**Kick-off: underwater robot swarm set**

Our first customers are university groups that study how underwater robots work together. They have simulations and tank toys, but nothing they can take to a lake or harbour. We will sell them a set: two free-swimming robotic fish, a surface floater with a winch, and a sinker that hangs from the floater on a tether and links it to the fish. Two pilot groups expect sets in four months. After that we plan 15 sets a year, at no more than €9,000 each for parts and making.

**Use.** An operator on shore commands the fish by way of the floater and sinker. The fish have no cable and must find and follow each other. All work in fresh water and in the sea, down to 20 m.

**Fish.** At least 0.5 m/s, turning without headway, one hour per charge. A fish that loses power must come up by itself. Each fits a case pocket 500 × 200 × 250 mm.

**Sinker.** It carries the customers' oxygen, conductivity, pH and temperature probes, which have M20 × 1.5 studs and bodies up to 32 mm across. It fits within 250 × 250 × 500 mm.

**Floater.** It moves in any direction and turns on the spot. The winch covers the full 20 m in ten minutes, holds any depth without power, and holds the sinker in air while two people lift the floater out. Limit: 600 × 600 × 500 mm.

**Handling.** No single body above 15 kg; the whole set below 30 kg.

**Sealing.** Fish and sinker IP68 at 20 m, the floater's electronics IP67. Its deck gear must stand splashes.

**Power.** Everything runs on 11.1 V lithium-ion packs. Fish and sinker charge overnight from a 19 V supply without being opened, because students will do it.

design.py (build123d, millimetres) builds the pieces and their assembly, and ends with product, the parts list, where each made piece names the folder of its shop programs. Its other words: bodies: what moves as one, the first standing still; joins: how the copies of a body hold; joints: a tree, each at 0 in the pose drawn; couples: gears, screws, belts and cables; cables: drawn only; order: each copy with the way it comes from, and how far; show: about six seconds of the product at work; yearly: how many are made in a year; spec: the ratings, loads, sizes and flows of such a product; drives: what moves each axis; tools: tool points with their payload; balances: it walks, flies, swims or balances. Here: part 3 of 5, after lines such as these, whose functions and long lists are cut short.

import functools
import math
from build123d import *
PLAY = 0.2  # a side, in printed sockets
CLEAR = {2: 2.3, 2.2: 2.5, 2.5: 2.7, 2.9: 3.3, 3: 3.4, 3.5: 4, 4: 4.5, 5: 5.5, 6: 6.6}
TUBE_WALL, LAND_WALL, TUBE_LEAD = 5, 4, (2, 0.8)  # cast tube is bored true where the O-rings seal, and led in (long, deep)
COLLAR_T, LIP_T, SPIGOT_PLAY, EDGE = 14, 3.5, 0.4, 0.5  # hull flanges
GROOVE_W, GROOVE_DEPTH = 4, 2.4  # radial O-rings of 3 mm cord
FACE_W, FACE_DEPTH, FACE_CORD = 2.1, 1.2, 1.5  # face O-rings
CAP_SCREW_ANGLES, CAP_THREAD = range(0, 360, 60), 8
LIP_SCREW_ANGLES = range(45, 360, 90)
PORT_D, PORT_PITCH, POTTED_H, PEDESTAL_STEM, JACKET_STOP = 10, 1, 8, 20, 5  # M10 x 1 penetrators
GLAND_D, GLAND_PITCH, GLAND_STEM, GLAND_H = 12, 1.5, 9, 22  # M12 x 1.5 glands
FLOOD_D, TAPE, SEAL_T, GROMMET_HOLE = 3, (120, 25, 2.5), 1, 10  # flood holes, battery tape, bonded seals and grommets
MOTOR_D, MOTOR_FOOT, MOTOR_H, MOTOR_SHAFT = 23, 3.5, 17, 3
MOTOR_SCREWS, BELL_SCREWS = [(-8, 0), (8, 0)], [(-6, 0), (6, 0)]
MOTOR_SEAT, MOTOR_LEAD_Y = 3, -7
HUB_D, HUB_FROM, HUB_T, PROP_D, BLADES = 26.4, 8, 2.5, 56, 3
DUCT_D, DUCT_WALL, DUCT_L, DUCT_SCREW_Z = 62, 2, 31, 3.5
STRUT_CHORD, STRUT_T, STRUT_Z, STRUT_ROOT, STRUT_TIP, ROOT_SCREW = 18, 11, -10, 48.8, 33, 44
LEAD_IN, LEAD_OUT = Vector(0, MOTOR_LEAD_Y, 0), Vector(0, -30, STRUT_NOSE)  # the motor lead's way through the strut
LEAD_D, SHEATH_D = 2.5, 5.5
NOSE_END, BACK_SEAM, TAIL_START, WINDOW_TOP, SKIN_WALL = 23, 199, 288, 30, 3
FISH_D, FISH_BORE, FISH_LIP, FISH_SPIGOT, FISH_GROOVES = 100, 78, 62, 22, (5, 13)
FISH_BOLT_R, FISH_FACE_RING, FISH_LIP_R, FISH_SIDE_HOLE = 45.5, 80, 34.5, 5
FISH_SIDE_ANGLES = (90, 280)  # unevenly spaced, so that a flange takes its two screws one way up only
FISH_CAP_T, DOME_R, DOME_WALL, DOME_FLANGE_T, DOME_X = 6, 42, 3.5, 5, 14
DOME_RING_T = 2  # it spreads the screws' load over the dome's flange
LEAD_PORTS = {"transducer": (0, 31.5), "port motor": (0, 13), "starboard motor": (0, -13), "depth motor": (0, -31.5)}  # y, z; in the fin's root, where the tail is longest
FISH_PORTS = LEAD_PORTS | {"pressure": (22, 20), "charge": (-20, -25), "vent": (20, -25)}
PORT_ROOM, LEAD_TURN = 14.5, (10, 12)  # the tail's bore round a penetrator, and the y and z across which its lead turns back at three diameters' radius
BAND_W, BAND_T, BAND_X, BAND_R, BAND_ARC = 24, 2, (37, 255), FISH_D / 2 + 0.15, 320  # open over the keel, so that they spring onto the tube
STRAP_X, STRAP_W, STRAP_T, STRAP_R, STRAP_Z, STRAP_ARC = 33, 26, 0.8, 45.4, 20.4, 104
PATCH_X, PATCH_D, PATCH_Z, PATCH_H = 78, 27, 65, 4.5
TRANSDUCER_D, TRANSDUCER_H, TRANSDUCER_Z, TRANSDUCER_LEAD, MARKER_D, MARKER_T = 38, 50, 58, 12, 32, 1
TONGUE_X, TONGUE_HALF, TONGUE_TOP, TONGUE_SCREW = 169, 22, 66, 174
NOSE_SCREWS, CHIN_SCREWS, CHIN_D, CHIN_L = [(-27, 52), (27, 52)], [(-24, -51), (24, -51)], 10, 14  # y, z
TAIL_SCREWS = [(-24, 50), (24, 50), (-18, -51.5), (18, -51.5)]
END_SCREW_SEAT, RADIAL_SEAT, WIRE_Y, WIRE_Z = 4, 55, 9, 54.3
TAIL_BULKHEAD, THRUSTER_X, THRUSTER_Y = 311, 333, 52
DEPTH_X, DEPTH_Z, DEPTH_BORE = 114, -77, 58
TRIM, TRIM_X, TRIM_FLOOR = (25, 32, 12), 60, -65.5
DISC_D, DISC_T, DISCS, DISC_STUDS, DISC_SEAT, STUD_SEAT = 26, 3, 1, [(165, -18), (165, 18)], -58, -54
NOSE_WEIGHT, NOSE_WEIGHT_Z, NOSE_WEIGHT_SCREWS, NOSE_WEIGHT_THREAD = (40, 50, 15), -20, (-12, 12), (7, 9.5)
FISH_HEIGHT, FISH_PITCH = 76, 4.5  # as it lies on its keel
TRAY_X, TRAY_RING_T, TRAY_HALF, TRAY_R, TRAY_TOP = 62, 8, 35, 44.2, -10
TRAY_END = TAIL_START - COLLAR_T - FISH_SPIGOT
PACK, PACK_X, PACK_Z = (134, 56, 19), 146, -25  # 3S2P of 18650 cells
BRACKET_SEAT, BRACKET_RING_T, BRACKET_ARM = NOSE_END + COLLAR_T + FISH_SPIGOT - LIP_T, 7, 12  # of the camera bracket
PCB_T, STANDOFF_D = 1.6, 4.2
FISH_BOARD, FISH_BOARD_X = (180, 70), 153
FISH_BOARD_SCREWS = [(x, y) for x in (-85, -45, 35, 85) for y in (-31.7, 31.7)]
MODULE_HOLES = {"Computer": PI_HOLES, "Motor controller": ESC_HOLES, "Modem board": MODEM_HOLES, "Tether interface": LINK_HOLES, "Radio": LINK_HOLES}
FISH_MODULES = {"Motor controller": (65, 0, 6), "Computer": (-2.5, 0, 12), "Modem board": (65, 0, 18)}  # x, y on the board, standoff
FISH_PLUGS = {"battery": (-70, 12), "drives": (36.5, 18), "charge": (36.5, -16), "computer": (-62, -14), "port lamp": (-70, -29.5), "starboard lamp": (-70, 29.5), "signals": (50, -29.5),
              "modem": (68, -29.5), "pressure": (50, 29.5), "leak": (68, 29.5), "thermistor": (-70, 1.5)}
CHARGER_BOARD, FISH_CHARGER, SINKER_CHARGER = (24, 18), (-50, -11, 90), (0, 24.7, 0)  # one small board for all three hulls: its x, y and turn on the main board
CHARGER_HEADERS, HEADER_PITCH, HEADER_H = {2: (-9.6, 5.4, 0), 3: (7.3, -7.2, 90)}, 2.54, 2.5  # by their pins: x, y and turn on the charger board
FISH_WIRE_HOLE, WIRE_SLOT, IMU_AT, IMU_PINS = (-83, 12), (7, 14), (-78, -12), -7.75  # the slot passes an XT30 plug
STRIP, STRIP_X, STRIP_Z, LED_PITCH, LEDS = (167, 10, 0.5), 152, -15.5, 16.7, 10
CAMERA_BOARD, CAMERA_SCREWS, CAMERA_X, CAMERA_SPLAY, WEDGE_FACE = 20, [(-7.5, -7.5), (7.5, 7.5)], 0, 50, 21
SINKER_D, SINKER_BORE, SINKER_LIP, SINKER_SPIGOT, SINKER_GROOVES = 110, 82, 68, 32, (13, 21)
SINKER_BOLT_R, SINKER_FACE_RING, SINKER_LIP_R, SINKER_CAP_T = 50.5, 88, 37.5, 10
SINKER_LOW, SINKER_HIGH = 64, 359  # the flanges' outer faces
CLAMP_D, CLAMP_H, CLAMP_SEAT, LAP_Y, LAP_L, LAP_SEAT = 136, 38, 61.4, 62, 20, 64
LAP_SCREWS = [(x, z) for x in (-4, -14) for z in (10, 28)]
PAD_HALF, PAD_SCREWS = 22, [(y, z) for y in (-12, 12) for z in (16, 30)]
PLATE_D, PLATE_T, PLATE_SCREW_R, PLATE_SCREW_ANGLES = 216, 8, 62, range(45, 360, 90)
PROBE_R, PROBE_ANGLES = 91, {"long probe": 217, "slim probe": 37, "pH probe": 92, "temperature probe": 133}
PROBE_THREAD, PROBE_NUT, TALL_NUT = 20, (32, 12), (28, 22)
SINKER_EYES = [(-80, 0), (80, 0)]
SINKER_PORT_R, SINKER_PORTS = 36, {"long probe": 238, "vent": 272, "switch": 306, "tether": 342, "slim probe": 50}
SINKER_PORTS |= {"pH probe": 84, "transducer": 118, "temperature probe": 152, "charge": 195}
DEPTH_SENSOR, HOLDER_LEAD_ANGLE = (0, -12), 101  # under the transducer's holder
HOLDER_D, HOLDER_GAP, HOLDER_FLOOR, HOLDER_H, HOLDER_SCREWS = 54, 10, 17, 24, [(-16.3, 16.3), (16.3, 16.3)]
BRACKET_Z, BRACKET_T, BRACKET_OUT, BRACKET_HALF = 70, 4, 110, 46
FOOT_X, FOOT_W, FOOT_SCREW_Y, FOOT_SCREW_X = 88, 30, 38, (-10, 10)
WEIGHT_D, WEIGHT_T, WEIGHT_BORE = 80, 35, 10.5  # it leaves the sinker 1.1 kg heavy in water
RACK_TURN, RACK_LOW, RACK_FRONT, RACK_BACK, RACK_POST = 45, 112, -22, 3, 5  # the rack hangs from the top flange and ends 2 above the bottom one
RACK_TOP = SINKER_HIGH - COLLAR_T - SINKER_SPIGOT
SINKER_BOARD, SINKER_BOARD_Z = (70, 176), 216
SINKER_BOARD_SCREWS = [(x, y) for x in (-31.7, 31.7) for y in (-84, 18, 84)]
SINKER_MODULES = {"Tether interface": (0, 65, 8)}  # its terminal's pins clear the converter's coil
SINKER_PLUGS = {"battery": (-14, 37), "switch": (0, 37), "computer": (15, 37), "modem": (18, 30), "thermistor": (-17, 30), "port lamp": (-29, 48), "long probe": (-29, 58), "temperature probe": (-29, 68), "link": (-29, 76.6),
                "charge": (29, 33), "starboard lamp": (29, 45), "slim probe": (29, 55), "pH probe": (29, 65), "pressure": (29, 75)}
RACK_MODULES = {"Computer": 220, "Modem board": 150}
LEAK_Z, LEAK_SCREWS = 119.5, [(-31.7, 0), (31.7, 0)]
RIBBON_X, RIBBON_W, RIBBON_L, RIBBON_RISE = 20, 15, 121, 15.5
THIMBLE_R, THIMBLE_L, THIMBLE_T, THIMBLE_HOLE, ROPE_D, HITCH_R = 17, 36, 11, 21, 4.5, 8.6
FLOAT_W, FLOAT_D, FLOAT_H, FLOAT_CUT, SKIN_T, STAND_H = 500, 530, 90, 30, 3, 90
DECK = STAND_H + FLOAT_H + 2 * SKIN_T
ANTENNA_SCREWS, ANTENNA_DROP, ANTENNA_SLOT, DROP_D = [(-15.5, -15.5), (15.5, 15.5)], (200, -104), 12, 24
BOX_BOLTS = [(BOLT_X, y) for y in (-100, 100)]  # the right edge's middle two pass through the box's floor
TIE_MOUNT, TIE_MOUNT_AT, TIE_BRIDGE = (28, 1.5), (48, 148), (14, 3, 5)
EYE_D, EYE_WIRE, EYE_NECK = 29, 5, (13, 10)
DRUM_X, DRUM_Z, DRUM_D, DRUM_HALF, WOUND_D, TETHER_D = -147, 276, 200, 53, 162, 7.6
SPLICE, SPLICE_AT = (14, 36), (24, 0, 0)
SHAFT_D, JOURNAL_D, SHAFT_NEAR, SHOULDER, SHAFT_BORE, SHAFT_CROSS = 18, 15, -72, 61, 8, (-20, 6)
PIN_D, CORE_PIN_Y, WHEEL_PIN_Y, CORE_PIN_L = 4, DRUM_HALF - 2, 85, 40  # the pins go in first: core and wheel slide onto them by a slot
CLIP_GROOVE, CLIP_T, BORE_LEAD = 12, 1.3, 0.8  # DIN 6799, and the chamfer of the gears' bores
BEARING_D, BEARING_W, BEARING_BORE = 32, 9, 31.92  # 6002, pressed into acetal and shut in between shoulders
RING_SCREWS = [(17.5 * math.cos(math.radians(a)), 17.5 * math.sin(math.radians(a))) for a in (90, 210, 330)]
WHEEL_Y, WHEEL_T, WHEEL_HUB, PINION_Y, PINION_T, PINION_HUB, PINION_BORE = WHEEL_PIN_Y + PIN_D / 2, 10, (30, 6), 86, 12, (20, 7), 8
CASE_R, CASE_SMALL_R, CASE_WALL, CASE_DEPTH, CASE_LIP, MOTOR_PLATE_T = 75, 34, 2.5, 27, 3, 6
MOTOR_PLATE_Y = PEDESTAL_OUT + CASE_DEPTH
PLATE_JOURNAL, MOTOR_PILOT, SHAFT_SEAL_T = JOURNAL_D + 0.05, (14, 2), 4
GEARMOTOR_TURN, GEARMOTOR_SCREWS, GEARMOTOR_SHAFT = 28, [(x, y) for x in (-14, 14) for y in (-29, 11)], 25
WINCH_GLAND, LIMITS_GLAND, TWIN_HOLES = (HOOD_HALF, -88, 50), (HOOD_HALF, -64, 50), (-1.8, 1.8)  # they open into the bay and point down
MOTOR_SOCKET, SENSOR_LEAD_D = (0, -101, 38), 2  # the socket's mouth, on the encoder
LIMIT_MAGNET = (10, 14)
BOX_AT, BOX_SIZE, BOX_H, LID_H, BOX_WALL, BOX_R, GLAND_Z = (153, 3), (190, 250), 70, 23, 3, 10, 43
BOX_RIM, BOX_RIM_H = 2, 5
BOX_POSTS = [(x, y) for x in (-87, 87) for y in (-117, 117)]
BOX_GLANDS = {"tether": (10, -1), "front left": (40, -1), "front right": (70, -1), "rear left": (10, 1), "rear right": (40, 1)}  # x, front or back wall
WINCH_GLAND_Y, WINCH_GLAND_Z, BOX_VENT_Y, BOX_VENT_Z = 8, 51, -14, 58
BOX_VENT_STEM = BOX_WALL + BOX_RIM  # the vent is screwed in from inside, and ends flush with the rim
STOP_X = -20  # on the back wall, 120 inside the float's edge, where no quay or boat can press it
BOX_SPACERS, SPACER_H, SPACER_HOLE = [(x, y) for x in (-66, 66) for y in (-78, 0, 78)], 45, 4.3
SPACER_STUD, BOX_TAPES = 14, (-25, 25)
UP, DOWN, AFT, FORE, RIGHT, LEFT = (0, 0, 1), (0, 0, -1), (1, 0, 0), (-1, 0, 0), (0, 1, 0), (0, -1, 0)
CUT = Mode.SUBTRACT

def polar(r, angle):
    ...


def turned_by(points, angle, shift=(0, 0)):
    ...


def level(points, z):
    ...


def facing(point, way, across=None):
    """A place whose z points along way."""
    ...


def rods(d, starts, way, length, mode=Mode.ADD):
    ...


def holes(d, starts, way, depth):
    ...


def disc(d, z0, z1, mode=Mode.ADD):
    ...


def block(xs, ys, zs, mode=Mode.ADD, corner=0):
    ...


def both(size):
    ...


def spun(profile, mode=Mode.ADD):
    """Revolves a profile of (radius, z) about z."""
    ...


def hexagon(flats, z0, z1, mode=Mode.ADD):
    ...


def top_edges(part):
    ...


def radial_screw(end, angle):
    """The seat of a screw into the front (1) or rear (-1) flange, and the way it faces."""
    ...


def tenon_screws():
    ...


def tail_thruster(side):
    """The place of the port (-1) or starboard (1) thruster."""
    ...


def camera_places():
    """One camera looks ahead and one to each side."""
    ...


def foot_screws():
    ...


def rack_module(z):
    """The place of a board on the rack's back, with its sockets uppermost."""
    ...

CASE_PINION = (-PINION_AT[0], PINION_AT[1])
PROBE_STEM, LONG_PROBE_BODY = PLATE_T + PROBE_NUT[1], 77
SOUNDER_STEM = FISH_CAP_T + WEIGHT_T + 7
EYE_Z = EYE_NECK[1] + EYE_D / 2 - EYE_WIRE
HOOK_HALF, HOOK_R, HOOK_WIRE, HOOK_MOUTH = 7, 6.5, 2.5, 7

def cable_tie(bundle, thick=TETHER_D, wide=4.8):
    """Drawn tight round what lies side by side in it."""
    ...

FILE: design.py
def make_cable_tie():
    return cable_tie(TETHER_D + ROPE_D, wide=2.5)


def make_deck_tie():
    return cable_tie(TETHER_D + SHEATH_D)


def make_neck_tie():
    return cable_tie(2 * TETHER_D)


def make_lead_tie():
    return cable_tie(SHEATH_D + PLAY, SHEATH_D, 2.5)


MOUNT_BUNDLE = SHEATH_D + 2.1  # the cable and the mount's bridge


def make_mount_tie():
    return cable_tie(MOUNT_BUNDLE, SHEATH_D, 2.5)


def make_tie_mount():
    (side, thick), (long, wide, high) = TIE_MOUNT, TIE_BRIDGE
    with BuildPart() as mount:
        block(both(side), both(side), (0, thick), corner=2)
        block(both(long), both(wide), (thick, high))
        block(both(4), both(wide), (thick, high - 1.4), CUT)
        holes(CLEAR[3], level([polar(side / 2 - 2, a) for a in (45, 225)], 0), UP, thick)
    return mount.part


def in_box(points):
    return turned_by(points, 0, (-BOX_AT[0], -BOX_AT[1]))


BOX_DROP, BOX_VENT = in_box([ANTENNA_DROP])[0], (BOX_SIZE[0] / 2 - BOX_WALL, BOX_VENT_Y, BOX_VENT_Z)


def box_gland_places():
    """In the box's coordinates, pointing outward."""
    places = {name: facing((x, side * BOX_SIZE[1] / 2, GLAND_Z), (0, side, 0)) for name, (x, side) in BOX_GLANDS.items()}
    return places | {"winch": facing((-BOX_SIZE[0] / 2, WINCH_GLAND_Y, WINCH_GLAND_Z), FORE), "stop": facing((STOP_X, BOX_SIZE[1] / 2, GLAND_Z), RIGHT)}


def box_shell(z0, z1, room, rim):
    wide, deep = BOX_SIZE
    block(both(wide), both(deep), (z0, z1), corner=BOX_R)
    block(both(wide + 2 * BOX_RIM), both(deep + 2 * BOX_RIM), rim, corner=BOX_R + BOX_RIM)
    block(both(wide - 2 * BOX_WALL), both(deep - 2 * BOX_WALL), room, CUT, corner=BOX_R - BOX_WALL)
    rods(12, level(BOX_POSTS, z0), UP, z1 - z0)


def make_box():
    with BuildPart() as box:
        box_shell(0, BOX_H, (BOX_WALL, BOX_H), (BOX_H - BOX_RIM_H, BOX_H))
        holes(6, level(BOX_POSTS, BOX_H), DOWN, 16)
        holes(CLEAR[4], level(BOX_SPACERS, 0), UP, BOX_WALL)
        holes(CLEAR[6], level(in_box(BOX_BOLTS), 0), UP, BOX_WALL)
        holes(PORT_D + 0.2, [(*BOX_DROP, 0)], UP, BOX_WALL)
        holes(GLAND_D, [BOX_VENT], AFT, BOX_WALL)  # M12 x 1
        for name, place in box_gland_places().items():
            with Locations(place):
                Cylinder((PORT_D if name == "tether" else GLAND_D) / 2 + 0.1, 2 * BOX_WALL, mode=CUT)
    return box.part


def make_box_lid():
    with BuildPart() as lid:
        box_shell(0, LID_H, (0, LID_H - BOX_WALL), (0, BOX_RIM_H))
        rods(18, level(BOX_POSTS, 0), UP, LID_H)
        holes(6.6, level(BOX_POSTS, 0), UP, LID_H)
    return lid.part


def make_lid_screw():
    with BuildPart() as screw:
        spun([(0, -LID_H - 12), (3, -LID_H - 12), (3, 0), (5, 0), (5, 2), (7, 3), (7, 9), (6, 10), (0, 10)])
        block(both(16), both(1.6), (8, 10), CUT)
        block(both(1.6), both(9), (8, 10), CUT)
    return screw.part


def make_spacer():
    with BuildPart() as spacer:
        hexagon(7, 0, SPACER_H)
        disc(4, -SPACER_STUD, 0)
        disc(4, SPACER_H - 10, SPACER_H, CUT)
    return spacer.part


def make_bonded_seal():
    with BuildPart() as seal:
        disc(7, 0, SEAL_T)
        disc(4, 0, SEAL_T, CUT)
    return seal.part


def make_bolt_seal():
    with BuildPart() as seal:
        disc(11, 0, SEAL_T)
        disc(6, 0, SEAL_T, CUT)
    return seal.part


def make_grommet():
    """Pushed in bead first; the sheet lies from z = 0 to SKIN_T."""
    bore, waist, bead, lip = SHEATH_D / 2, GROMMET_HOLE / 2, GROMMET_HOLE / 2 + 0.5, GROMMET_HOLE / 2 + 1.5
    with BuildPart() as grommet:
        spun([(bore, -3), (waist - 0.5, -3), (bead, -1), (bead, 0), (waist, 0), (waist, SKIN_T), (lip, SKIN_T), (lip, SKIN_T + 1), (waist, SKIN_T + 2), (bore, SKIN_T + 2)])
    return grommet.part


def spring_pin(length):
    """As it sits in its hole."""
    with BuildPart() as pin:
        disc(PIN_D, 0, length)
        chamfer(pin.edges().filter_by(GeomType.CIRCLE), 0.3)
        disc(PIN_D - 1.6, 0, length, CUT)
        block(both(0.4), (0, PIN_D), (0, length), CUT)
    return pin.part


def make_core_pin():
    return spring_pin(CORE_PIN_L)


def make_wheel_pin():
    return spring_pin(WHEEL_HUB[0])


def make_stop_button():
    with BuildPart() as button:
        disc(GLAND_D, -16, 0)
        spun([(0, 0), (8.5, 0), (8.5, 4), (5, 4), (5, 8), (11, 8), (11, 12), (8, 15), (0, 16)])
    return button.part


def make_box_vent():
    with BuildPart() as vent:
        disc(GLAND_D, -BOX_VENT_STEM, 0)
        hexagon(16, 0, 3)
        disc(14, 3, 10)
        fillet(top_edges(vent), 2)
        disc(6, -BOX_VENT_STEM, 5, CUT)
    return vent.part


def make_shaft_seal():
    with BuildPart() as seal:
        disc(MOTOR_PILOT[0], 0, SHAFT_SEAL_T)
        disc(PINION_BORE, 0, SHAFT_SEAL_T, CUT)
    return seal.part


def make_antenna():
    with BuildPart() as antenna:
        disc(34, 0, 14)
        fillet(top_edges(antenna), 4)
    return antenna.part


def make_slip_ring():
    with BuildPart() as ring:
        disc(22, -6, 14)
        disc(44, 0, 2.5)
        disc(SHAFT_BORE, -6, 10, CUT)
        holes(CLEAR[3], level(RING_SCREWS, 0), UP, 2.5)
    return ring.part


def make_slip_ring_rotor():
    with BuildPart() as rotor:
        disc(SHAFT_BORE - 0.1, -18, 10)
        disc(4, -18, 6, CUT)
    return rotor.part


def make_gearmotor():
    with BuildPart() as motor:
        block(both(40), (-38, 20), (0, 34), corner=5)
        rods(31, [(0, -38, 18)], LEFT, 57)
        rods(28, [(0, -95, 18)], LEFT, 11)  # the encoder
        _, y, z = MOTOR_SOCKET
        block(both(14), (y - 3, y + 3), (z - 9, z))  # six ways: the motor's two and the encoder's four
        disc(MOTOR_PILOT[0] - 0.04, -MOTOR_PILOT[1], 0)
        disc(PINION_BORE + 0.05, -MOTOR_PILOT[1], 20, CUT)
        holes(4, level(GEARMOTOR_SCREWS, 0), UP, 7)
    return motor.part


def make_gearmotor_shaft():
    with BuildPart() as shaft:
        disc(PINION_BORE - 0.02, -GEARMOTOR_SHAFT, 20)
        chamfer(shaft.edges().sort_by(Axis.Z)[0], EDGE)
        block((PINION_BORE / 2 - 1, PINION_BORE), both(PINION_BORE), (-GEARMOTOR_SHAFT, -8), CUT)
    return shaft.part


def make_limit_magnet():
    with BuildPart() as bead:
        disc(LIMIT_MAGNET[0], *both(LIMIT_MAGNET[1]))
        chamfer(bead.edges().filter_by(GeomType.CIRCLE), 0.8)
        disc(TETHER_D - 0.2, *both(LIMIT_MAGNET[1]), CUT)
    return bead.part


def make_gland():
    return standard("GLAND M12")


def make_twin_gland():
    with BuildPart() as gland:
        add(standard("GLAND M12"))
        disc(GLAND_D - 3, GLAND_H / 2, GLAND_H - 1)
        holes(SENSOR_LEAD_D + 0.1, [(x, 0, 0) for x in TWIN_HOLES], UP, GLAND_H)
    return gland.part


def make_splice():
    """Its mouth at z = 0."""
    d, long = SPLICE
    with BuildPart() as splice:
        disc(d, 0, long)
        fillet(top_edges(splice), 5)
        disc(d - 5, 0, 6, CUT)
    return splice.part


def make_reed_sensor():
    with BuildPart() as sensor:
        disc(6, -7, 0)
        hexagon(9, 0, 3)
        disc(6, 3, 14)
    return sensor.part


# ---------------------------------------------------------------- standard parts
SOCKET_HEADS, BUTTON_HEADS = {2: 3.8, 3: 5.5, 4: 7, 5: 8.5, 6: 10}, {3: (5.7, 1.65), 4: (7.6, 2.2), 5: (9.5, 2.75), 6: (10.5, 3.3)}
HEX_HEADS = {4: (7, 2.8)}
PAN_HEADS = {2: (4, 1.6), 2.2: (4.2, 1.8), 2.5: (5, 2.1), 2.9: (5.5, 2.4), 3.5: (6.6, 2.9)}
NUTS = {"ISO10511 M4": (4, 7, 3.2, 5), "ISO10511 M5": (5, 8, 4.7, 6.2), "ISO10511 M6": (6, 10, 5.2, 7), "ISO4035 M12x1.5": (12, 18, 6, 6), "ISO4035 M10x1": (10, 16, 5, 5)}
WASHERS, LARGE_WASHER = {5: (5.3, 10, 1), 6: (6.4, 12, 1.6)}, (5.3, 20, 1.5)


def standard(name):
    """A standard part, by its name in the catalogue."""
    kind, size = name.split()
    d, length = ([float(v) for v in size.lstrip("M").split("x")] + [0])[:2]
    r = d / 2
    with BuildPart() as part:
        if kind == "ISO4762":
            head = SOCKET_HEADS[d] / 2
            spun([(0, -length), (0.76 * r, -length), (r, 0.12 * d - length), (r, 0), (head, 0), (head, 0.9 * d), (0.9 * head, d), (0, d)])
            hexagon(0.8 * d, 0.45 * d, d, CUT)
        elif kind == "ISO7380":
            head, high = BUTTON_HEADS[d][0] / 2, BUTTON_HEADS[d][1]
            spun([(0, -length), (0.76 * r, -length), (r, 0.12 * d - length), (r, 0), (head, 0), (head, 0.15 * high), (0.85 * head, 0.55 * high), (0.45 * head, high), (0, high)])
            hexagon(0.6 * d, 0.35 * high, high, CUT)
        elif kind in ("ISO7045", "TAPPING"):
            head, high = PAN_HEADS[d][0] / 2, PAN_HEADS[d][1]
            tip, point = (0.2 * r, 0.8 * d) if kind == "TAPPING" else (0.76 * r, 0.12 * d)
            spun([(0, -length), (tip, -length), (r, point - length), (r, 0), (head, 0), (head, 0.55 * high), (0.62 * head, high), (0.4 * head, high), (0, 0.4 * high)])
        elif kind == "ISO4017":
            spun([(0, -length), (0.76 * r, -length), (r, 0.12 * d - length), (r, 0), (0, 0)])
            hexagon(HEX_HEADS[d][0], 0, HEX_HEADS[d][1])
        elif kind == "ISO4026":
            disc(d, -length, 0)
            hexagon(r, -2, 0, CUT)
        elif name in NUTS:
            d, flats, high, total = NUTS[name]
            hexagon(flats, 0, high)
            disc(flats - 0.6, 0, total)
            disc(d, 0, total, CUT)
        elif kind == "ISO7089":
            bore, outside, thick = WASHERS[d]
            disc(outside, 0, thick)
            disc(bore, 0, thick, CUT)
        elif kind == "ORING":
            Torus((d + length) / 2, length / 2)
        elif kind == "STANDOFF":
            disc(STANDOFF_D, 0, length)
            disc(d, 0, length, CUT)
        elif kind == "ISO2338":
            spun([(0, 0), (r - 0.4, 0), (r, 0.4), (r, length - 0.4), (r - 0.4, length), (0, length)])
        elif kind == "DIN6799":
            disc(23, 0, CLIP_T)
            disc(d, 0, CLIP_T, CUT)
            block((0, d), both(0.85 * d), (0, CLIP_T), CUT)
        else:  # glands
            thread, flats, high = GLAND_STEM, 15, GLAND_H
            spun([(0.33 * d, -thread), (r, -thread), (r, 5.5), (0.56 * flats, 5.5), (0.56 * flats, high - 6), (r + 0.1, high), (0.33 * d, high)])
            hexagon(flats, 0, 3.5)
            disc(0.66 * d, 0, 3.5, CUT)
    return part.part


def make_large_washer():
    bore, outside, thick = LARGE_WASHER
    with BuildPart() as washer:
        disc(outside, 0, thick)
        disc(bore, 0, thick, CUT)
    return washer.part


def make_inner_ring():
    with BuildPart() as ring:
        disc(20.4, 0, BEARING_W)
        disc(JOURNAL_D, 0, BEARING_W, CUT)
    return ring.part


def make_outer_ring():
    with BuildPart() as ring:
        spun([(13.3, 0), (BEARING_D / 2, 0), (BEARING_D / 2, BEARING_W), (13.3, BEARING_W), (13.3, BEARING_W - 0.3), (10.25, BEARING_W - 0.3), (10.25, 0.3), (13.3, 0.3)])
    return ring.part


# ---------------------------------------------------------------- where the copies stand, and in which order they go in
PLACES, BODIES, JOINS, JOINTS, DRIVES, CABLES = {}, {"floater": []}, [], [], [], []


def figures(vector):
    return [round(v, 4) for v in vector]


class Unit:
    """A sub-assembly, in coordinates of its own: it gathers its copies, its cables and its steps."""

    def __init__(self, name, at=Location(), body="floater"):
        self.name, self.at, self.body, self.steps = name, at, body, []

    def part(self, name, at=Location(), body=None):
        return Unit(f"{self.name}, {name}", self.at * at, body or self.body)

    def point(self, p):
        return figures((self.at * Pos(p)).position)

    def way(self, v):
        return figures(((self.at * Pos(v)).position - self.at.position).normalized())

    def copy(self, piece, place, body=None):
        PLACES.setdefault(piece, []).append(self.at * place)
        name = f"{piece}-{len(PLACES[piece])}"
        BODIES.setdefault(body or self.body, []).append(name)
        return name

    def step(self, names, way=None, travel=60, **more):
        self.steps.append({"put": names, **({"from": self.way(way), "travel": travel} if way else {}), **more})

    def put(self, piece, place=Location(), way=None, travel=60, body=None, **more):
        name = self.copy(piece, place, body)
        self.step([name], way, travel, **more)
        return name

    def fasten(self, piece, points, way, travel=60, body=None):
        """Screws, nuts, washers and fittings: each sits on its point, faces along way and comes from there."""
        names = [self.copy(piece, facing(p, way), body) for p in points]
        self.step(names, way, travel)
        return names

    def fit(self, part, way=None, travel=100):
        self.steps.append({"group": part.name, "steps": part.steps})
        self.step(["@" + part.name], way, travel)

    def cable(self, d, finish, *points):
        points = [Vector(p) for p in points]
        heads = [(b - a).normalized() for a, b in zip(points, points[1:])]
        ways = [heads[0], *(a + b for a, b in zip(heads, heads[1:])), heads[-1]]
        CABLES.append({"d": d, "finish": finish, "through": [[self.body, self.point(p), self.way(w)] for p, w in zip(points, ways)]})
        return CABLES[-1]["through"]

    def pair(self, d, across, *points):
        """A red lead and its black return, side by side."""
        for side, finish in ((0.5, RED), (-0.5, BLACK)):
            self.cable(d, finish, *[Vector(p) + Vector(across) * side * d for p in points])


def join(names, other, how):
    JOINS.extend([name, other, how] for name in ([names] if isinstance(names, str) else names))


BLACK, RED, WHITE, YELLOW, GREEN = "black rubber", "red plastic", "white plastic", "#ecdc28 plastic", "#a8e828 plastic"


def fit_motor(unit, name, hand):
    """A thruster's motor and propeller, on a pad at the unit's origin."""
    stator, rotor = unit.copy("Thruster stator", Location()), unit.copy("Thruster rotor", Location(), name)
    unit.step([stator, rotor], UP)
    unit.fasten("Socket screw M2x6", level(MOTOR_SCREWS, -MOTOR_SEAT), DOWN)
    unit.put("Right propeller" if hand > 0 else "Left propeller", way=UP, body=name)
    unit.fasten("Pan screw M2x5", level(BELL_SCREWS, MOTOR_H + HUB_T), UP, body=name)  # all four screws with threadlocker
    JOINTS.append({"name": name, "type": "hinge", "on": unit.body, "moves": name, "at": unit.point((0, 0, MOTOR_H / 2)), "axis": unit.way(UP)})
    # The speed is that in air. In water the propeller takes the rated torque at 2,100 rpm and the peak at 2,700, where the controller limits the current:
    # 4 and 7 N of thrust in a duct, 1.3 and 2.2 N in the keel's tunnel, and there 1.1 and 1.8 N downward when it is reversed.
    DRIVES.append({"joint": name, "by": [stator, rotor], "rated": 0.03, "peak": 0.05, "speed": 36000})


def thruster(parent, name, place, hand):
    unit = parent.part(name, place)
    unit.put("Thruster pod")
    unit.put("Thruster duct", way=UP)
    for side in (-1, 1):
        unit.fasten("Tapping screw 2.2x6.5", [(0, side * DUCT_D / 2, DUCT_SCREW_Z)], (0, side, 0))
    fit_motor(unit, name, hand)
    return unit


def motor_lead(place):
    return [(place * Pos(p)).position for p in (LEAD_IN, (LEAD_IN + LEAD_OUT) / 2, LEAD_OUT)]


def ringed_flange(parent, name, place, piece, d, grooves):
    """A flange with its two radial O-rings."""
    unit = parent.part(name)
    flange, size = unit.put(piece, place), d - 2 * LAND_WALL - 5
    axis = (place * Pos(UP)).position - place.position
    rings = [unit.put(f"O-ring {size}x3", place * Pos(0, 0, COLLAR_T + g + GROOVE_W / 2), tuple(axis)) for g in grooves]
    return unit, flange, rings


def board_with_standoffs(parent, piece, place, modules):
    unit = parent.part("board", place)
    board = unit.put(piece)
    for name, (x, y, high) in modules.items():
        names = [unit.copy(f"Standoff M2.5x{high}", Pos(x + u, y + v)) for u, v in MODULE_HOLES[name]]
        unit.step(names, DOWN)
        join(names, board, "press")  # their knurled shanks broach into the laminate; the knurl is left plain
    return unit, board


def fit_charger(card, board, x, y, turn):
    place = Pos(x, y, PCB_T) * Rot(0, 0, turn)
    headers = [card.put(f"Pin header 1x{pins}", place * Pos(u, v) * Rot(0, 0, angle), UP) for pins, (u, v, angle) in CHARGER_HEADERS.items()]
    for other in (board, card.put("Charger board", place * Pos(0, 0, HEADER_H), UP)):
        join(headers, other, "solder")


def stack_modules(parent, place, modules):
    up = tuple((place * Pos(UP)).position - place.position)
    for name, (x, y, high) in modules.items():
        parent.put(name, place * Pos(x, y, high), up)
        parent.fasten("Pan screw M2.5x5", [(place * Pos(x + u, y + v, high + PCB_T)).position for u, v in MODULE_HOLES[name]], up)


def tape_down(unit, pack, place, tapes, seat, way):
    names = [unit.put("Battery tape", at, way, 80) for at in tapes]
    join(names, seat, "glue")
    join(names, unit.put(pack, place, way, 90), "glue")


def jumper(unit, d, start, end, rise):
    """A short pair of leads that arches from one plug to another."""
    a, b = Vector(start), Vector(end)
    top = max(a.Z, b.Z) + rise
    unit.pair(d, (b - a).cross(Vector(UP)).normalized(), a, Vector(*tuple(a + (b - a) * 0.2)[:2], top - 0.2 * rise), Vector(*tuple(a + (b - a) * 0.8)[:2], top - 0.2 * rise), b)


def over_the_back(x, z, arc):
    """The place of a rolled strip that ends at x, with its middle uppermost."""
    return Pos(x, 0, z) * Rot(90 - arc / 2, 0, 0) * Rot(0, 0, 90)


def screw_to_flange(fish, end, angle):
    seat, way = radial_screw(end, angle)
    fish.fasten("Socket screw M3x10", [seat], way)


def lay_out_fish(name, x, y, heading):
    fish = Unit(name, Pos(x, y, FISH_HEIGHT) * Rot(0, 0, heading) * Rot(0, -FISH_PITCH, 0), name)
    ring_seat, cap_end = FACE_DEPTH - FACE_CORD / 2, TAIL_START + FISH_CAP_T
    cap_screws = [polar(FISH_BOLT_R, a) for a in CAP_SCREW_ANGLES]
    lip_screws = [polar(FISH_LIP_R, a) for a in LIP_SCREW_ANGLES]

    tray = fish.put("Tray")
    tape_down(fish, "Battery pack", Pos(PACK_X, 0, PACK_Z), [Pos(PACK_X, 0, PACK_Z - PACK[2] / 2 - TAPE[2])], tray, UP)
    deck = Pos(FISH_BOARD_X, 0, TRAY_TOP)
    card, board = board_with_standoffs(fish, "Fish board", deck, FISH_MODULES)
    join(card.put("Inertial module", Pos(*IMU_AT, PCB_T), UP), board, "solder")
    fit_charger(card, board, *FISH_CHARGER)
    fish.fit(card, UP, 70)
    fish.fasten("Tapping screw 2.2x6.5", [(FISH_BOARD_X + u, v, TRAY_TOP + PCB_T) for u, v in FISH_BOARD_SCREWS], UP)
    stack_modules(fish, deck, FISH_MODULES)
    for side in (-1, 1):
        join(fish.put("LED strip", facing((STRIP_X, side * TRAY_HALF, STRIP_Z), (0, side, 0), AFT), (0, side, 0)), tray, "glue")

    rear, _, rear_rings = ringed_flange(fish, "rear flange", facing((TAIL_START, 0, 0), FORE, LEFT), "Fish flange", FISH_D, FISH_GROOVES)
    fish.fit(rear, AFT)
    fish.fasten("Tapping screw 2.9x9.5", [(TRAY_END + LIP_T, *p) for p in lip_screws], AFT)
    fish.put(f"O-ring {FISH_FACE_RING}x1.5", facing((TAIL_START - ring_seat, 0, 0), AFT), AFT)
    cap = fish.part("rear cap", facing((TAIL_START, 0, 0), AFT, RIGHT))
    cap.put("Rear cap")
    for port, place in FISH_PORTS.items():
        cap.fasten({"vent": "Vent plug", "charge": "Charging socket", "pressure": "Pressure sensor"}.get(port, "Penetrator"), [(*place, FISH_CAP_T)], UP)
    fish.fit(cap, AFT)
    fish.fasten("Button screw M3x12", [(cap_end, *p) for p in cap_screws], AFT)

    keel = fish.part("keel")
    keel.put("Rear keel")
    pad = keel.part("depth drive", Pos(DEPTH_X, 0, DEPTH_Z))
    fit_motor(pad, f"{name} depth propeller", 1)
    keel.steps += pad.steps
    keel.put("Front keel", way=FORE)
    keel.fasten("Tapping screw 2.2x9.5", tenon_screws(), UP)
    keel.put("Trim weight", Pos(TRIM_X, 0, TRIM_FLOOR), UP)
    keel.fasten("Tapping screw 2.9x19", [(TRIM_X, 0, TRIM_FLOOR + TRIM[2])], UP)
    keel.fasten("Hex screw M4x30", level(DISC_STUDS, STUD_SEAT), UP)
    for k in range(DISCS):
        keel.fasten("Trim disc", level(DISC_STUDS, DISC_SEAT - k * DISC_T), DOWN)
    keel.fasten("Lock nut M4", level(DISC_STUDS, DISC_SEAT - DISCS * DISC_T), DOWN)
    fish.fit(keel, DOWN)
    screw_to_flange(fish, -1, FISH_SIDE_ANGLES[1])

    back = fish.part("rear fairing")
    back.put("Rear fairing")
    transducer = back.put("Transducer", Pos(BACK_SEAM, 0, TRANSDUCER_Z), UP)
    back.fasten("Button screw M4x10", [(BACK_SEAM, 0, TRANSDUCER_Z - 3)], DOWN)
    join(back.put("Marker disc", Pos(BACK_SEAM, 0, TRANSDUCER_Z + TRANSDUCER_H), UP), transducer, "glue")
    fish.fit(back, UP)
    screw_to_flange(fish, -1, FISH_SIDE_ANGLES[0])

    tail = fish.part("tail")
    tail.put("Tail")
    for side, word in ((-1, "port"), (1, "starboard")):
        tail.fit(thruster(tail, f"{name} {word} propeller", tail_thruster(side), side), (0, side, 0))
        tail.fasten("Tapping screw 2.2x9.5", [(TAIL_BULKHEAD, side * (THRUSTER_Y - ROOT_SCREW), 0)], FORE)
    # The four leads go bare through their penetrators, which are tightened while the tail stands 50 off the cap.
    # They then get their plugs, and are joined to motor controller and modem on the open tray.
    fish.fit(tail, AFT)
    fish.fasten("Tapping screw 2.2x9.5", [(TAIL_START + END_SCREW_SEAT, *p) for p in TAIL_SCREWS], AFT)

    hull = fish.part("tube")
    tube = hull.put("Fish tube", facing((NOSE_END + COLLAR_T, 0, 0), AFT))
    for start, way in zip(BAND_X, (FORE, AFT)):
        join(hull.put("Band", over_the_back(start + BAND_W, 0, BAND_ARC), way), tube, "glue")
    fish.fit(hull, FORE, 260)

    front, _, front_rings = ringed_flange(fish, "front flange", facing((NOSE_END, 0, 0), AFT, RIGHT), "Fish flange", FISH_D, FISH_GROOVES)
    eyes = front.part("cameras")
    eyes.put("Camera bracket")
    for place in camera_places():
        look = tuple((place * Pos(UP)).position - place.position)
        eyes.put("Camera", place, look)
        eyes.fasten("Tapping screw 2.2x6.5", [(place * Pos(u, v, PCB_T)).position for u, v in CAMERA_SCREWS], look)
    eyes.put("Nose weight", Pos(BRACKET_SEAT - BRACKET_RING_T, 0, NOSE_WEIGHT_Z), DOWN)
    eyes.fasten("Button screw M4x12", [(BRACKET_SEAT, u, NOSE_WEIGHT_Z) for u in NOSE_WEIGHT_SCREWS], AFT)
    front.fit(eyes, FORE)
    front.fasten("Tapping screw 2.9x9.5", [(NOSE_END + COLLAR_T + FISH_SPIGOT, *p) for p in lip_screws], AFT)
    front.put(f"O-ring {FISH_FACE_RING}x1.5", facing((NOSE_END + ring_seat, 0, 0), AFT), FORE)
    front.put("Dome", facing((NOSE_END, 0, 0), FORE, RIGHT), FORE)
    front.put("Dome ring", facing((NOSE_END - DOME_FLANGE_T, 0, 0), FORE, RIGHT), FORE)
    front.fasten("Button screw M3x14", [(NOSE_END - DOME_FLANGE_T - DOME_RING_T, *p) for p in cap_screws], FORE)  # 0.4 N m
    fish.fit(front, FORE)  # the cameras are plugged in first, and the vent is open; from here on the hull is charged through its socket
    join(rear_rings + front_rings, tube, "press")  # the O-rings are squeezed by a fifth and slide out by hand

    fairing = fish.put("Front fairing", way=UP, travel=100)
    for angle in FISH_SIDE_ANGLES:
        screw_to_flange(fish, 1, angle)
    fish.fasten("Tapping screw 2.2x9.5", [(TONGUE_SCREW, 0, TONGUE_TOP + END_SCREW_SEAT)], UP)
    strap = over_the_back(STRAP_X + STRAP_W, STRAP_Z, STRAP_ARC)
    join([fish.put("Top strap", strap, UP), fish.put("Patch", Pos(PATCH_X, 0, PATCH_Z), UP)], fairing, "glue")
    fish.put("Nose ring", way=FORE)
    fish.fasten("Tapping screw 2.2x9.5", [(NOSE_END - END_SCREW_SEAT, *p) for p in NOSE_SCREWS + CHIN_SCREWS], FORE)

    wire_fish(fish)
    return fish


def turned_back(port, side):
    """A lead runs aft beside its penetrator, turns in the tail's bay and goes forward through the cap."""
    mouth = Vector(TAIL_START + FISH_CAP_T + GLAND_H, *LEAD_PORTS[port])
    half = Vector(0, LEAD_TURN[0], -LEAD_TURN[1]) * side / 2
    turn = [mouth + half * (1 + c) + Vector(half.length * s, 0, 0) for c, s in (polar(1, a) for a in range(0, 181, 30))]
    return [turn[0] - Vector(5, 0, 0), *turn, *[mouth - Vector(x, 0, 0) for x in (2, GLAND_H, GLAND_H + FISH_CAP_T)]]


def wire_fish(fish):
    inside = TRAY_END - 2
    plug = {name: Vector(FISH_BOARD_X + x, y, TRAY_TOP + PCB_T + {"battery": 10.5, "drives": 10.5, "charge": 7}.get(name, 4.2)) for name, (x, y) in FISH_PLUGS.items()}
    esc, modem = TRAY_TOP + FISH_MODULES["Motor controller"][2] + PCB_T + 1.3, TRAY_TOP + FISH_MODULES["Modem board"][2] + PCB_T + 1.3
    loop = [(310.2, 17.4, 0), (305.5, 12.8, -1.5), (301.8, 11, -7.5), (301.2, 11.3, -15), (304.5, 10.6, -22)]
    for side, port in ((-1, "port motor"), (1, "starboard motor")):
        fish.cable(LEAD_D, BLACK, *motor_lead(tail_thruster(side)), *[(x, side * y, side * z) for x, y, z in loop], *turned_back(port, side),
                   (278, side, -side * 12), (262, side * 6, -side * 6), (inside, side * 8, esc - side), (242, side * 8, esc), (234, side * 8, esc))
    fish.cable(LEAD_D, BLACK, (DEPTH_X + MOTOR_D / 2, 0, -75), (135, 0, -75), (147, 0, -74), (165, 0, -63), (186, 0, -53.5), (200, 0, -53.3), (280, 0, -53.3), (290, 0, -53.2), (295.5, -0.2, -51.3), (299.8, -2.5, -45.5),
               (302, -8.5, -39), (302, -10.5, -31), (304.5, -10, -23), *turned_back("depth motor", -1), (278, 0, -29.5), (264, 0, -20), (inside, 0, -6), (242, 0, esc - 0.5), (234, 0, esc))
    fish.cable(LEAD_D, BLACK, (BACK_SEAM + 10, WIRE_Y, 56.7), (225, WIRE_Y, 56.5), (260, WIRE_Y, WIRE_Z), (282, WIRE_Y, WIRE_Z), (292, WIRE_Y, 53.6), (299, WIRE_Y, 48.5), (302, 10, 40),
               (302, 10.5, 31), (304.5, 10, 23), *turned_back("transducer", 1), (278, 0, 30), (264, 0, 22), (inside, 0, 12.5), (244, 0, modem), (238, 0, modem))
    fish.pair(1, UP, (TAIL_START, *FISH_PORTS["pressure"]), (278, 21, 18), (262, 20, 9), (inside, 23, 4), (238, 28, 4), (225, 30, 3), (209, 29.5, 2), plug["pressure"])
    fish.pair(1.4, LEFT, (TAIL_START, *FISH_PORTS["charge"]), (278, -19.5, -23), (258, -17, -10), (246, -15, 0), (236, -13, 4), (205, -13, 4.5), (195, -15, 4.5), plug["charge"])
    fish.pair(2.4, RIGHT, (PACK_X - PACK[0] / 2, 12, PACK_Z), (75.5, 12, -24), (71, 12, -18.5), (70, 12, -11), (70.5, 12, 3), (77, 12, 9), plug["battery"])
    fish.pair(0.8, AFT, (PACK_X - PACK[0] / 2, 7, PACK_Z), (75, 7, -24), (71, 7, -18), (70, 7, -10), (71, 6.5, -1), (77, 3.5, 3), (82, 1.8, 0.5), plug["thermistor"])
    fish.pair(2.4, LEFT, plug["drives"], (193, 15, 5), (199, 9, 4.5), (205, 2, esc))
    fish.pair(1, AFT, plug["signals"], (205, -28, 1), (211, -22, 2.5), (216, -16, esc))
    fish.pair(1, AFT, plug["modem"], (221, -31, 5), (221, -29.5, 15), (221, -23, 15.5))
    fish.pair(1.4, RIGHT, plug["computer"], (90, -15, 9), (93, -17, 21), (108, -20, 23), (124, -23, 20), (131, -24.5, 12.5))
    fish.pair(1, RIGHT, plug["leak"], (226, 29, 0), (238, 27, -1), (247, 19, -12), (254, 12, -26), (262, 8, -36))
    for side, lamp in ((-1, "port lamp"), (1, "starboard lamp")):
        fish.pair(1, AFT, plug[lamp], (80, side * 33, 0), (75, side * 38, -5), (72, side * 38, -12), (71, side * 36, STRIP_Z))
    sockets = [(0.5, 15), (0.5, 8), (18.5, 15)]  # y and z of the computer's USB sockets
    for k, (y, camera, (across, up)) in enumerate(zip((0, -6, 6), camera_places(), sockets)):
        edge = (camera * Pos(CAMERA_BOARD / 2, 0, PCB_T / 2)).position
        slack = [(72 + u, v - 11, 18 + 4 * k + a / 120) for a in range(0, 360, 60) for u, v in [polar(11, 90 - a)]]  # one turn lets the front flange come 70 out
        fish.cable(1, "orange plastic", edge, edge + Vector(0.5, 0, 4), edge + Vector(6, -y / 2, 7), (32, y * 1.5, 17), (56, y / 2, 17 + 3 * k), *slack, (72, 0, 21 + 4 * k), (81, across / 2, 19 + 2 * k), (90, across, up), (96.5, across, up))


SINKER_AT, SINKER_TURN, HEAVE, SWIM = (-474, 155), -15, 130, 260
THIMBLE_AT = Pos(-351, 60, 262) * Rot(90, 0, 0) * Rot(0, 0, -10)
CAP_TOP = SINKER_HIGH + SINKER_CAP_T


def fit_collar(sinker, z):
    for side in (1, -1):
        sinker.put("Collar half", Pos(0, 0, z) * Rot(0, 0, 90 - 90 * side), (side, 0, 0), 100)
    for side in (1, -1):
        sinker.fasten("Tapping screw 2.2x6.5", [(side * x, -side * LAP_SEAT, z + up) for x, up in LAP_SCREWS], (0, -side, 0))

def lay_out_sinker():
    sinker = Unit("sinker", Pos(*SINKER_AT) * Rot(0, 0, SINKER_TURN), "sinker")
    ring_seat, plate_top = FACE_DEPTH - FACE_CORD / 2, SINKER_HIGH + PLATE_T

    rack = sinker.part("rack", Rot(0, 0, RACK_TURN))
    frame = rack.put("Rack")
    pack = facing((0, RACK_FRONT + 3 + PACK[2] / 2, RACK_LOW + 4 + PACK[0] / 2), LEFT, UP)
    tape_down(rack, "Battery pack", pack, [pack * Pos(0, 0, -PACK[2] / 2 - TAPE[2])], frame, LEFT)
    face, foot = facing((0, RACK_FRONT, SINKER_BOARD_Z), LEFT, AFT), facing((0, RACK_FRONT, LEAK_Z), LEFT, AFT)
    card, board = board_with_standoffs(rack, "Sinker board", face, SINKER_MODULES)
    fit_charger(card, board, *SINKER_CHARGER)
    rack.fit(card, LEFT)
    leak = rack.put("Leak sensor", foot, LEFT)
    rack.fasten("Tapping screw 2.2x6.5", [(place * Pos(x, y, PCB_T)).position for place, screws in ((face, SINKER_BOARD_SCREWS), (foot, LEAK_SCREWS)) for x, y in screws], LEFT)
    stack_modules(rack, face, SINKER_MODULES)
    for side in (-1, 1):
        ribbon = rack.put("Ribbon cable", foot * Pos(side * RIBBON_X, 0, PCB_T), LEFT)
        JOINS.extend([[ribbon, leak, "solder"], [ribbon, board, "solder"]])
        join(rack.put("Beacon strip", facing((side * TRAY_HALF, -8, 205), (side, 0, 0), UP), (side, 0, 0)), frame, "glue")
    for name, z in RACK_MODULES.items():
        rack.put(name, rack_module(z), RIGHT)
        rack.fasten("Tapping screw 2.2x6.5", [(rack_module(z) * Pos(u, v, PCB_T)).position for u, v in MODULE_HOLES[name]], RIGHT)
    sinker.steps += rack.steps

    top, _, top_rings = ringed_flange(sinker, "top flange", facing((0, 0, SINKER_HIGH), DOWN, AFT), "Sinker flange", SINKER_D, SINKER_GROOVES)
    sinker.fit(top, UP)
    sinker.fasten("Tapping screw 2.9x9.5", level([polar(SINKER_LIP_R, a) for a in LIP_SCREW_ANGLES], RACK_TOP + LIP_T), UP)
    sinker.put(f"O-ring {SINKER_FACE_RING}x1.5", Pos(0, 0, SINKER_HIGH - ring_seat), UP)
    sinker.put("Top cap", Pos(0, 0, SINKER_HIGH), UP)
    sinker.fasten("Button screw M3x16", level([polar(SINKER_BOLT_R, a) for a in CAP_SCREW_ANGLES], CAP_TOP), UP)
    sinker.fasten("Pressure sensor", [(*DEPTH_SENSOR, CAP_TOP)], UP)
    for port, angle in SINKER_PORTS.items():
        piece = {"vent": "Red vent", "switch": "Red switch", "tether": "Tether penetrator", "transducer": "Penetrator", "charge": "Short socket"}.get(port, "Small gland")
        sinker.put(piece, Pos(*polar(SINKER_PORT_R, angle), CAP_TOP) * Rot(0, 0, angle), UP)
    head = sinker.part("transducer", Pos(0, 0, CAP_TOP))
    head.put("Transducer holder")
    head.put("Transducer", Pos(0, 0, HOLDER_FLOOR), UP)
    head.fasten("Button screw M4x10", [(0, 0, HOLDER_FLOOR - 3)], DOWN)
    sinker.fit(head, UP)  # its lead is pushed through the penetrator beside it, and that is tightened in the open
    sinker.fasten("Socket screw M3x30", level(HOLDER_SCREWS, CAP_TOP + HOLDER_H), UP, 90)

    fit_collar(sinker, SINKER_HIGH - CLAMP_H)
    plate = sinker.part("top plate", Pos(0, 0, SINKER_HIGH))
    plate.put("Top plate")
    long_at, slim_at, *rear = (polar(PROBE_R, a) for a in PROBE_ANGLES.values())
    plate.step([plate.copy("Long probe", Pos(*long_at)), plate.copy("Probe guard", Pos(*long_at, -LONG_PROBE_BODY))], DOWN)
    plate.put("Slim probe", Pos(*slim_at), DOWN)
    plate.fasten("Probe nut", level([long_at, slim_at], PLATE_T), UP)
    for piece, at in zip(("Acidity probe", "Temperature probe"), rear):
        plate.put(piece, Pos(*at), DOWN)
    plate.fasten("Tall nut", level(rear, PLATE_T), UP)
    plate.fasten("Washer M6", level(SINKER_EYES, 0), DOWN)
    plate.fasten("Button screw M6x16", level(SINKER_EYES, -WASHERS[6][2]), DOWN)
    knots = []
    for (x, y), turn, lean in zip(SINKER_EYES, (20, 290), (52, 48)):
        seat = Pos(x, y, PLATE_T) * Rot(0, 0, turn)
        eye = plate.put("Eye nut", seat, UP)  # with threadlocker
        middle = EYE_D / 2 - EYE_WIRE - HOOK_WIRE / 2 + HOOK_HALF + HOOK_R
        hook_at = seat * Pos(0, 0, EYE_Z) * Rot(0, lean, 0) * Pos(0, 0, middle) * Rot(0, -90, 0)
        clip = plate.part("hook", hook_at)
        hook = plate.put("Snap hook", hook_at, path=[[6 * v for v in clip.way(FORE)], [22 * v for v in clip.way(LEFT)], [0, 0, 60]])
        join(plate.put("Snap gate", hook_at, in_place="opened"), hook, "crimp")  # as sold, the gate hangs by its bent ends and springs shut
        knots.append(hook_at * Pos(HOOK_HALF + HOOK_R - 0.6, 0, 0) * Rot(90, 0, 0))
        plate.put("Rope knot", knots[-1], in_place="tied")
        join(hook, eye, "linked")
    sinker.fit(plate, UP, 240)
    sinker.fasten("Tapping screw 3.5x19", level([polar(PLATE_SCREW_R, a) for a in PLATE_SCREW_ANGLES], plate_top), UP)

    # The probes' leads go bare through their glands, get their plugs and are joined on the open rack, as are the tether's and the transducer's.
    tube = sinker.put("Sinker tube", Pos(0, 0, SINKER_LOW + COLLAR_T), DOWN, 290)

    base, _, base_rings = ringed_flange(sinker, "bottom flange", Pos(0, 0, SINKER_LOW), "Sinker flange", SINKER_D, SINKER_GROOVES)
    base.put(f"O-ring {SINKER_FACE_RING}x1.5", Pos(0, 0, SINKER_LOW + ring_seat), DOWN)
    sole = base.part("bottom cap", facing((0, 0, SINKER_LOW), DOWN, AFT))
    sole.put("Bottom cap")
    sole.fasten("Echo sounder", [(0, 0, FISH_CAP_T)], UP)
    sole.fasten("Sinker weight", [(0, 0, 0)], DOWN)
    sole.fasten("Thin nut M10", [(0, 0, -WEIGHT_T)], DOWN)
    base.fit(sole, DOWN)
    base.fasten("Button screw M3x12", level([polar(SINKER_BOLT_R, a) for a in CAP_SCREW_ANGLES], SINKER_LOW - FISH_CAP_T), DOWN)
    sinker.fit(base, DOWN)  # the echo sounder is plugged in first, on a turn of slack
    join(top_rings + base_rings, tube, "press")  # the O-rings are squeezed by a fifth and slide out by hand

    fit_collar(sinker, SINKER_LOW)
    for z in (SINKER_HIGH - CLAMP_H, SINKER_LOW):
        for side in (1, -1):
            sinker.fasten("Socket screw M3x16", [(side * CLAMP_SEAT, 0, z + CLAMP_H / 2)], (side, 0, 0))
    pad = CLAMP_D / 2 + BRACKET_T
    for side, word in ((1, "right"), (-1, "left")):
        legs = sinker.part(f"{word} feet", Rot(0, 0, 90 - 90 * side))
        legs.put("Foot bracket")
        for turn in (0, 180):
            legs.put("Foot", Pos(FOOT_X, 0, 0) * Rot(0, 0, turn), DOWN)
        legs.fasten("Tapping screw 2.9x13", level(foot_screws(), BRACKET_Z + BRACKET_T), UP)
        sinker.fit(legs, (side, 0, 0))
        sinker.fasten("Tapping screw 3.5x13", [(side * pad, y, SINKER_LOW + z) for y, z in PAD_SCREWS], (side, 0, 0))
        sinker.put("Cable clip", Pos(0, 0, SINKER_HIGH - CLAMP_H) * Rot(0, 0, 90 - 90 * side), DOWN)
        sinker.fasten("Tapping screw 3.5x13", [(side * pad, y, SINKER_HIGH - CLAMP_H + z) for y, z in PAD_SCREWS], (side, 0, 0))

    wire_sinker(sinker, rack, face)
    return sinker, [plate.point(knot.position) for knot in knots]


def wire_sinker(sinker, rack, face):
    plug = {name: (face * Pos(x, y, PCB_T + (7 if name == "charge" else 4.2))).position for name, (x, y) in SINKER_PLUGS.items()}
    on_ring = lambda port, z, r=SINKER_PORT_R: Vector(*polar(r, SINKER_PORTS[port] - RACK_TURN), z)
    below = lambda port: [on_ring(port, SINKER_HIGH - 2), on_ring(port, 340, 30)]
    inside = {"long probe": [(-24, -16, 322), (-22, -24, 310), (-26, -33, 298), (-29, -35, 281)], "temperature probe": [(-19, 18, 322), (-23, 16, 309), (-35, 8, 298), (-42, -12, 295), (-36, -28, 288)],
              "slim probe": [(25, -12, 322), (22, -24, 310), (26, -32, 299), (29, -36, 279)], "pH probe": [(21, 16, 322), (23, 16, 309), (35, 8, 299), (42, -12, 295), (36, -28, 286)]}
    for port, angle in PROBE_ANGLES.items():
        nut, rise = (PROBE_NUT, 27) if port in ("long probe", "slim probe") else (TALL_NUT, 20)
        a, b = Vector(*polar(PROBE_R, angle - RACK_TURN), SINKER_HIGH + PLATE_T + nut[1]), on_ring(port, CAP_TOP + GLAND_H)
        arc = [(a + b) / 2 + (a - b) / 2 * c + Vector(0, 0, rise * s + 2) for c, s in (polar(1, t) for t in range(30, 180, 30))]
        rack.cable(SHEATH_D, BLACK, a, *arc, b, on_ring(port, CAP_TOP + 12), on_ring(port, CAP_TOP + JACKET_STOP))
        rack.cable(1.6, BLACK, on_ring(port, CAP_TOP + JACKET_STOP), *below(port), *inside[port], plug[port])
    rack.cable(3, YELLOW, on_ring("tether", CAP_TOP + JACKET_STOP), *below("tether"), (8, -24, 318), (5, -25.5, 309), (3, -27.5, 304), (2, -34, 303), (1, -38.5, 301.5), (0, -38, 297))
    rack.pair(1.2, AFT, on_ring("switch", SINKER_HIGH + 4), on_ring("switch", 335, 31), (-8, -26, 314), (-11, -27, 305), (-14, -34, 301.5), (-17, -41, 285), (-13, -40, 263), (-7, -32, 254), plug["switch"])
    rack.pair(1.4, (1, 0, -1), on_ring("charge", SINKER_HIGH + 4), on_ring("charge", 340, 29), (-12, 19, 320), (-6, 22, 306), (4, 32, 292), (24, 33, 274), (41, 14, 258), (44, -10, 250), (37, -27, 249), plug["charge"])
    depth = Vector(*turned_by([DEPTH_SENSOR], -RACK_TURN)[0])
    rack.cable(1.6, BLACK, depth + Vector(0, 0, SINKER_HIGH + 4), depth + Vector(0, 0, 348), (8, -14, 324), (17, -22, 309), (23, -32, 301), (26, -33, 294), plug["pressure"])
    turn, sweep = HOLDER_LEAD_ANGLE, SINKER_PORTS["transducer"] - HOLDER_LEAD_ANGLE
    lead = [(TRANSDUCER_LEAD, 0, HOLDER_FLOOR), (TRANSDUCER_LEAD, 0, 11), (14.5, 0, 5), (20.5, 0, 2.6), (32, 0, 2.6), (43, 0, 3.5), (51, 0.1, 10), (53.5, 0.25, 22), (52, 0.5, 33), (45.5, 0.8, 38.5), (38.5, 1, 35),
            (SINKER_PORT_R, 1, 28), (SINKER_PORT_R, 1, GLAND_H), (SINKER_PORT_R, 1, 0)]  # radius, part of the sweep, height over the cap
    rack.cable(LEAD_D, BLACK, *[(*polar(r, turn + part * sweep - RACK_TURN), CAP_TOP + z) for r, part, z in lead], *below("transducer"), (3, 22, 320), (0, 22, 305), (-2, 31, 280), (0, 30, 190), (0, 19, 165))
    rack.cable(3, BLUE, (0, -38.3, 260), (1, -38.5, 252), (8, -39, 245), (19, -38, 246), (31, -33, 254), (41, -21, 264), (44, -4, 275), (39, 12, 286), (31, 19, 293), (22, 18, 292), (18, 16.4, 284), (18, 16.4, 274))
    rack.pair(2.2, UP, (-22, -10, RACK_LOW + 4 + PACK[0]), (-25, -14, 253), (-27, -22, 254), (-25, -32, 254), (-18, -35, 253), (-14, -30, 253))
    rack.pair(1.4, UP, plug["computer"], (20, -34, 251), (31, -32, 243), (42, -14, 240), (41, 8, 240), (32, 22, 240), (24.5, 19, 240))
    rack.pair(1, UP, plug["link"], (-28, -33, 293), (-24, -36, 293.5), (-20, -33, 294))
    rack.pair(0.8, AFT, (-18, -6, RACK_LOW + 4 + PACK[0]), (-21, -8, 255), (-26, -15, 257), (-27, -23, 257), (-27, -31, 258), (-23, -38, 254), (-18, -34, 247.5), plug["thermistor"])
    rack.pair(1, UP, plug["modem"], (21, -32, 245.5), (30, -31, 240), (36, -27, 232), (41, -16, 220), (42, -2, 205), (37, 14, 175), (29, 19, 156), (24, 17.5, 151), (21, 14.6, 150))
    for side, lamp in ((-1, "port lamp"), (1, "starboard lamp")):
        rack.pair(1, UP, plug[lamp], (side * 34, -30, 267), (side * 39, -22, 277), (side * 38, -12, 284), (side * 36, -8, 287))
    stem = SINKER_LOW - FISH_CAP_T + SOUNDER_STEM
    rack.pair(1, UP, (0, 0, stem), (4, 0, stem + 2.5), (14, -4, stem + 1), *[(*polar(24, a), stem - 3 + a / 120) for a in range(0, 270, 45)], (-6, -26, stem + 2), (0, -27, 116))


WINCH_AT, BOX_PLACE = facing((DRUM_X, 0, DRUM_Z), RIGHT, FORE), Pos(*BOX_AT, DECK)
HOOD_AT = WINCH_AT * Pos(*CASE_PINION, MOTOR_PLATE_Y + MOTOR_PLATE_T) * Rot(0, 0, -GEARMOTOR_TURN)
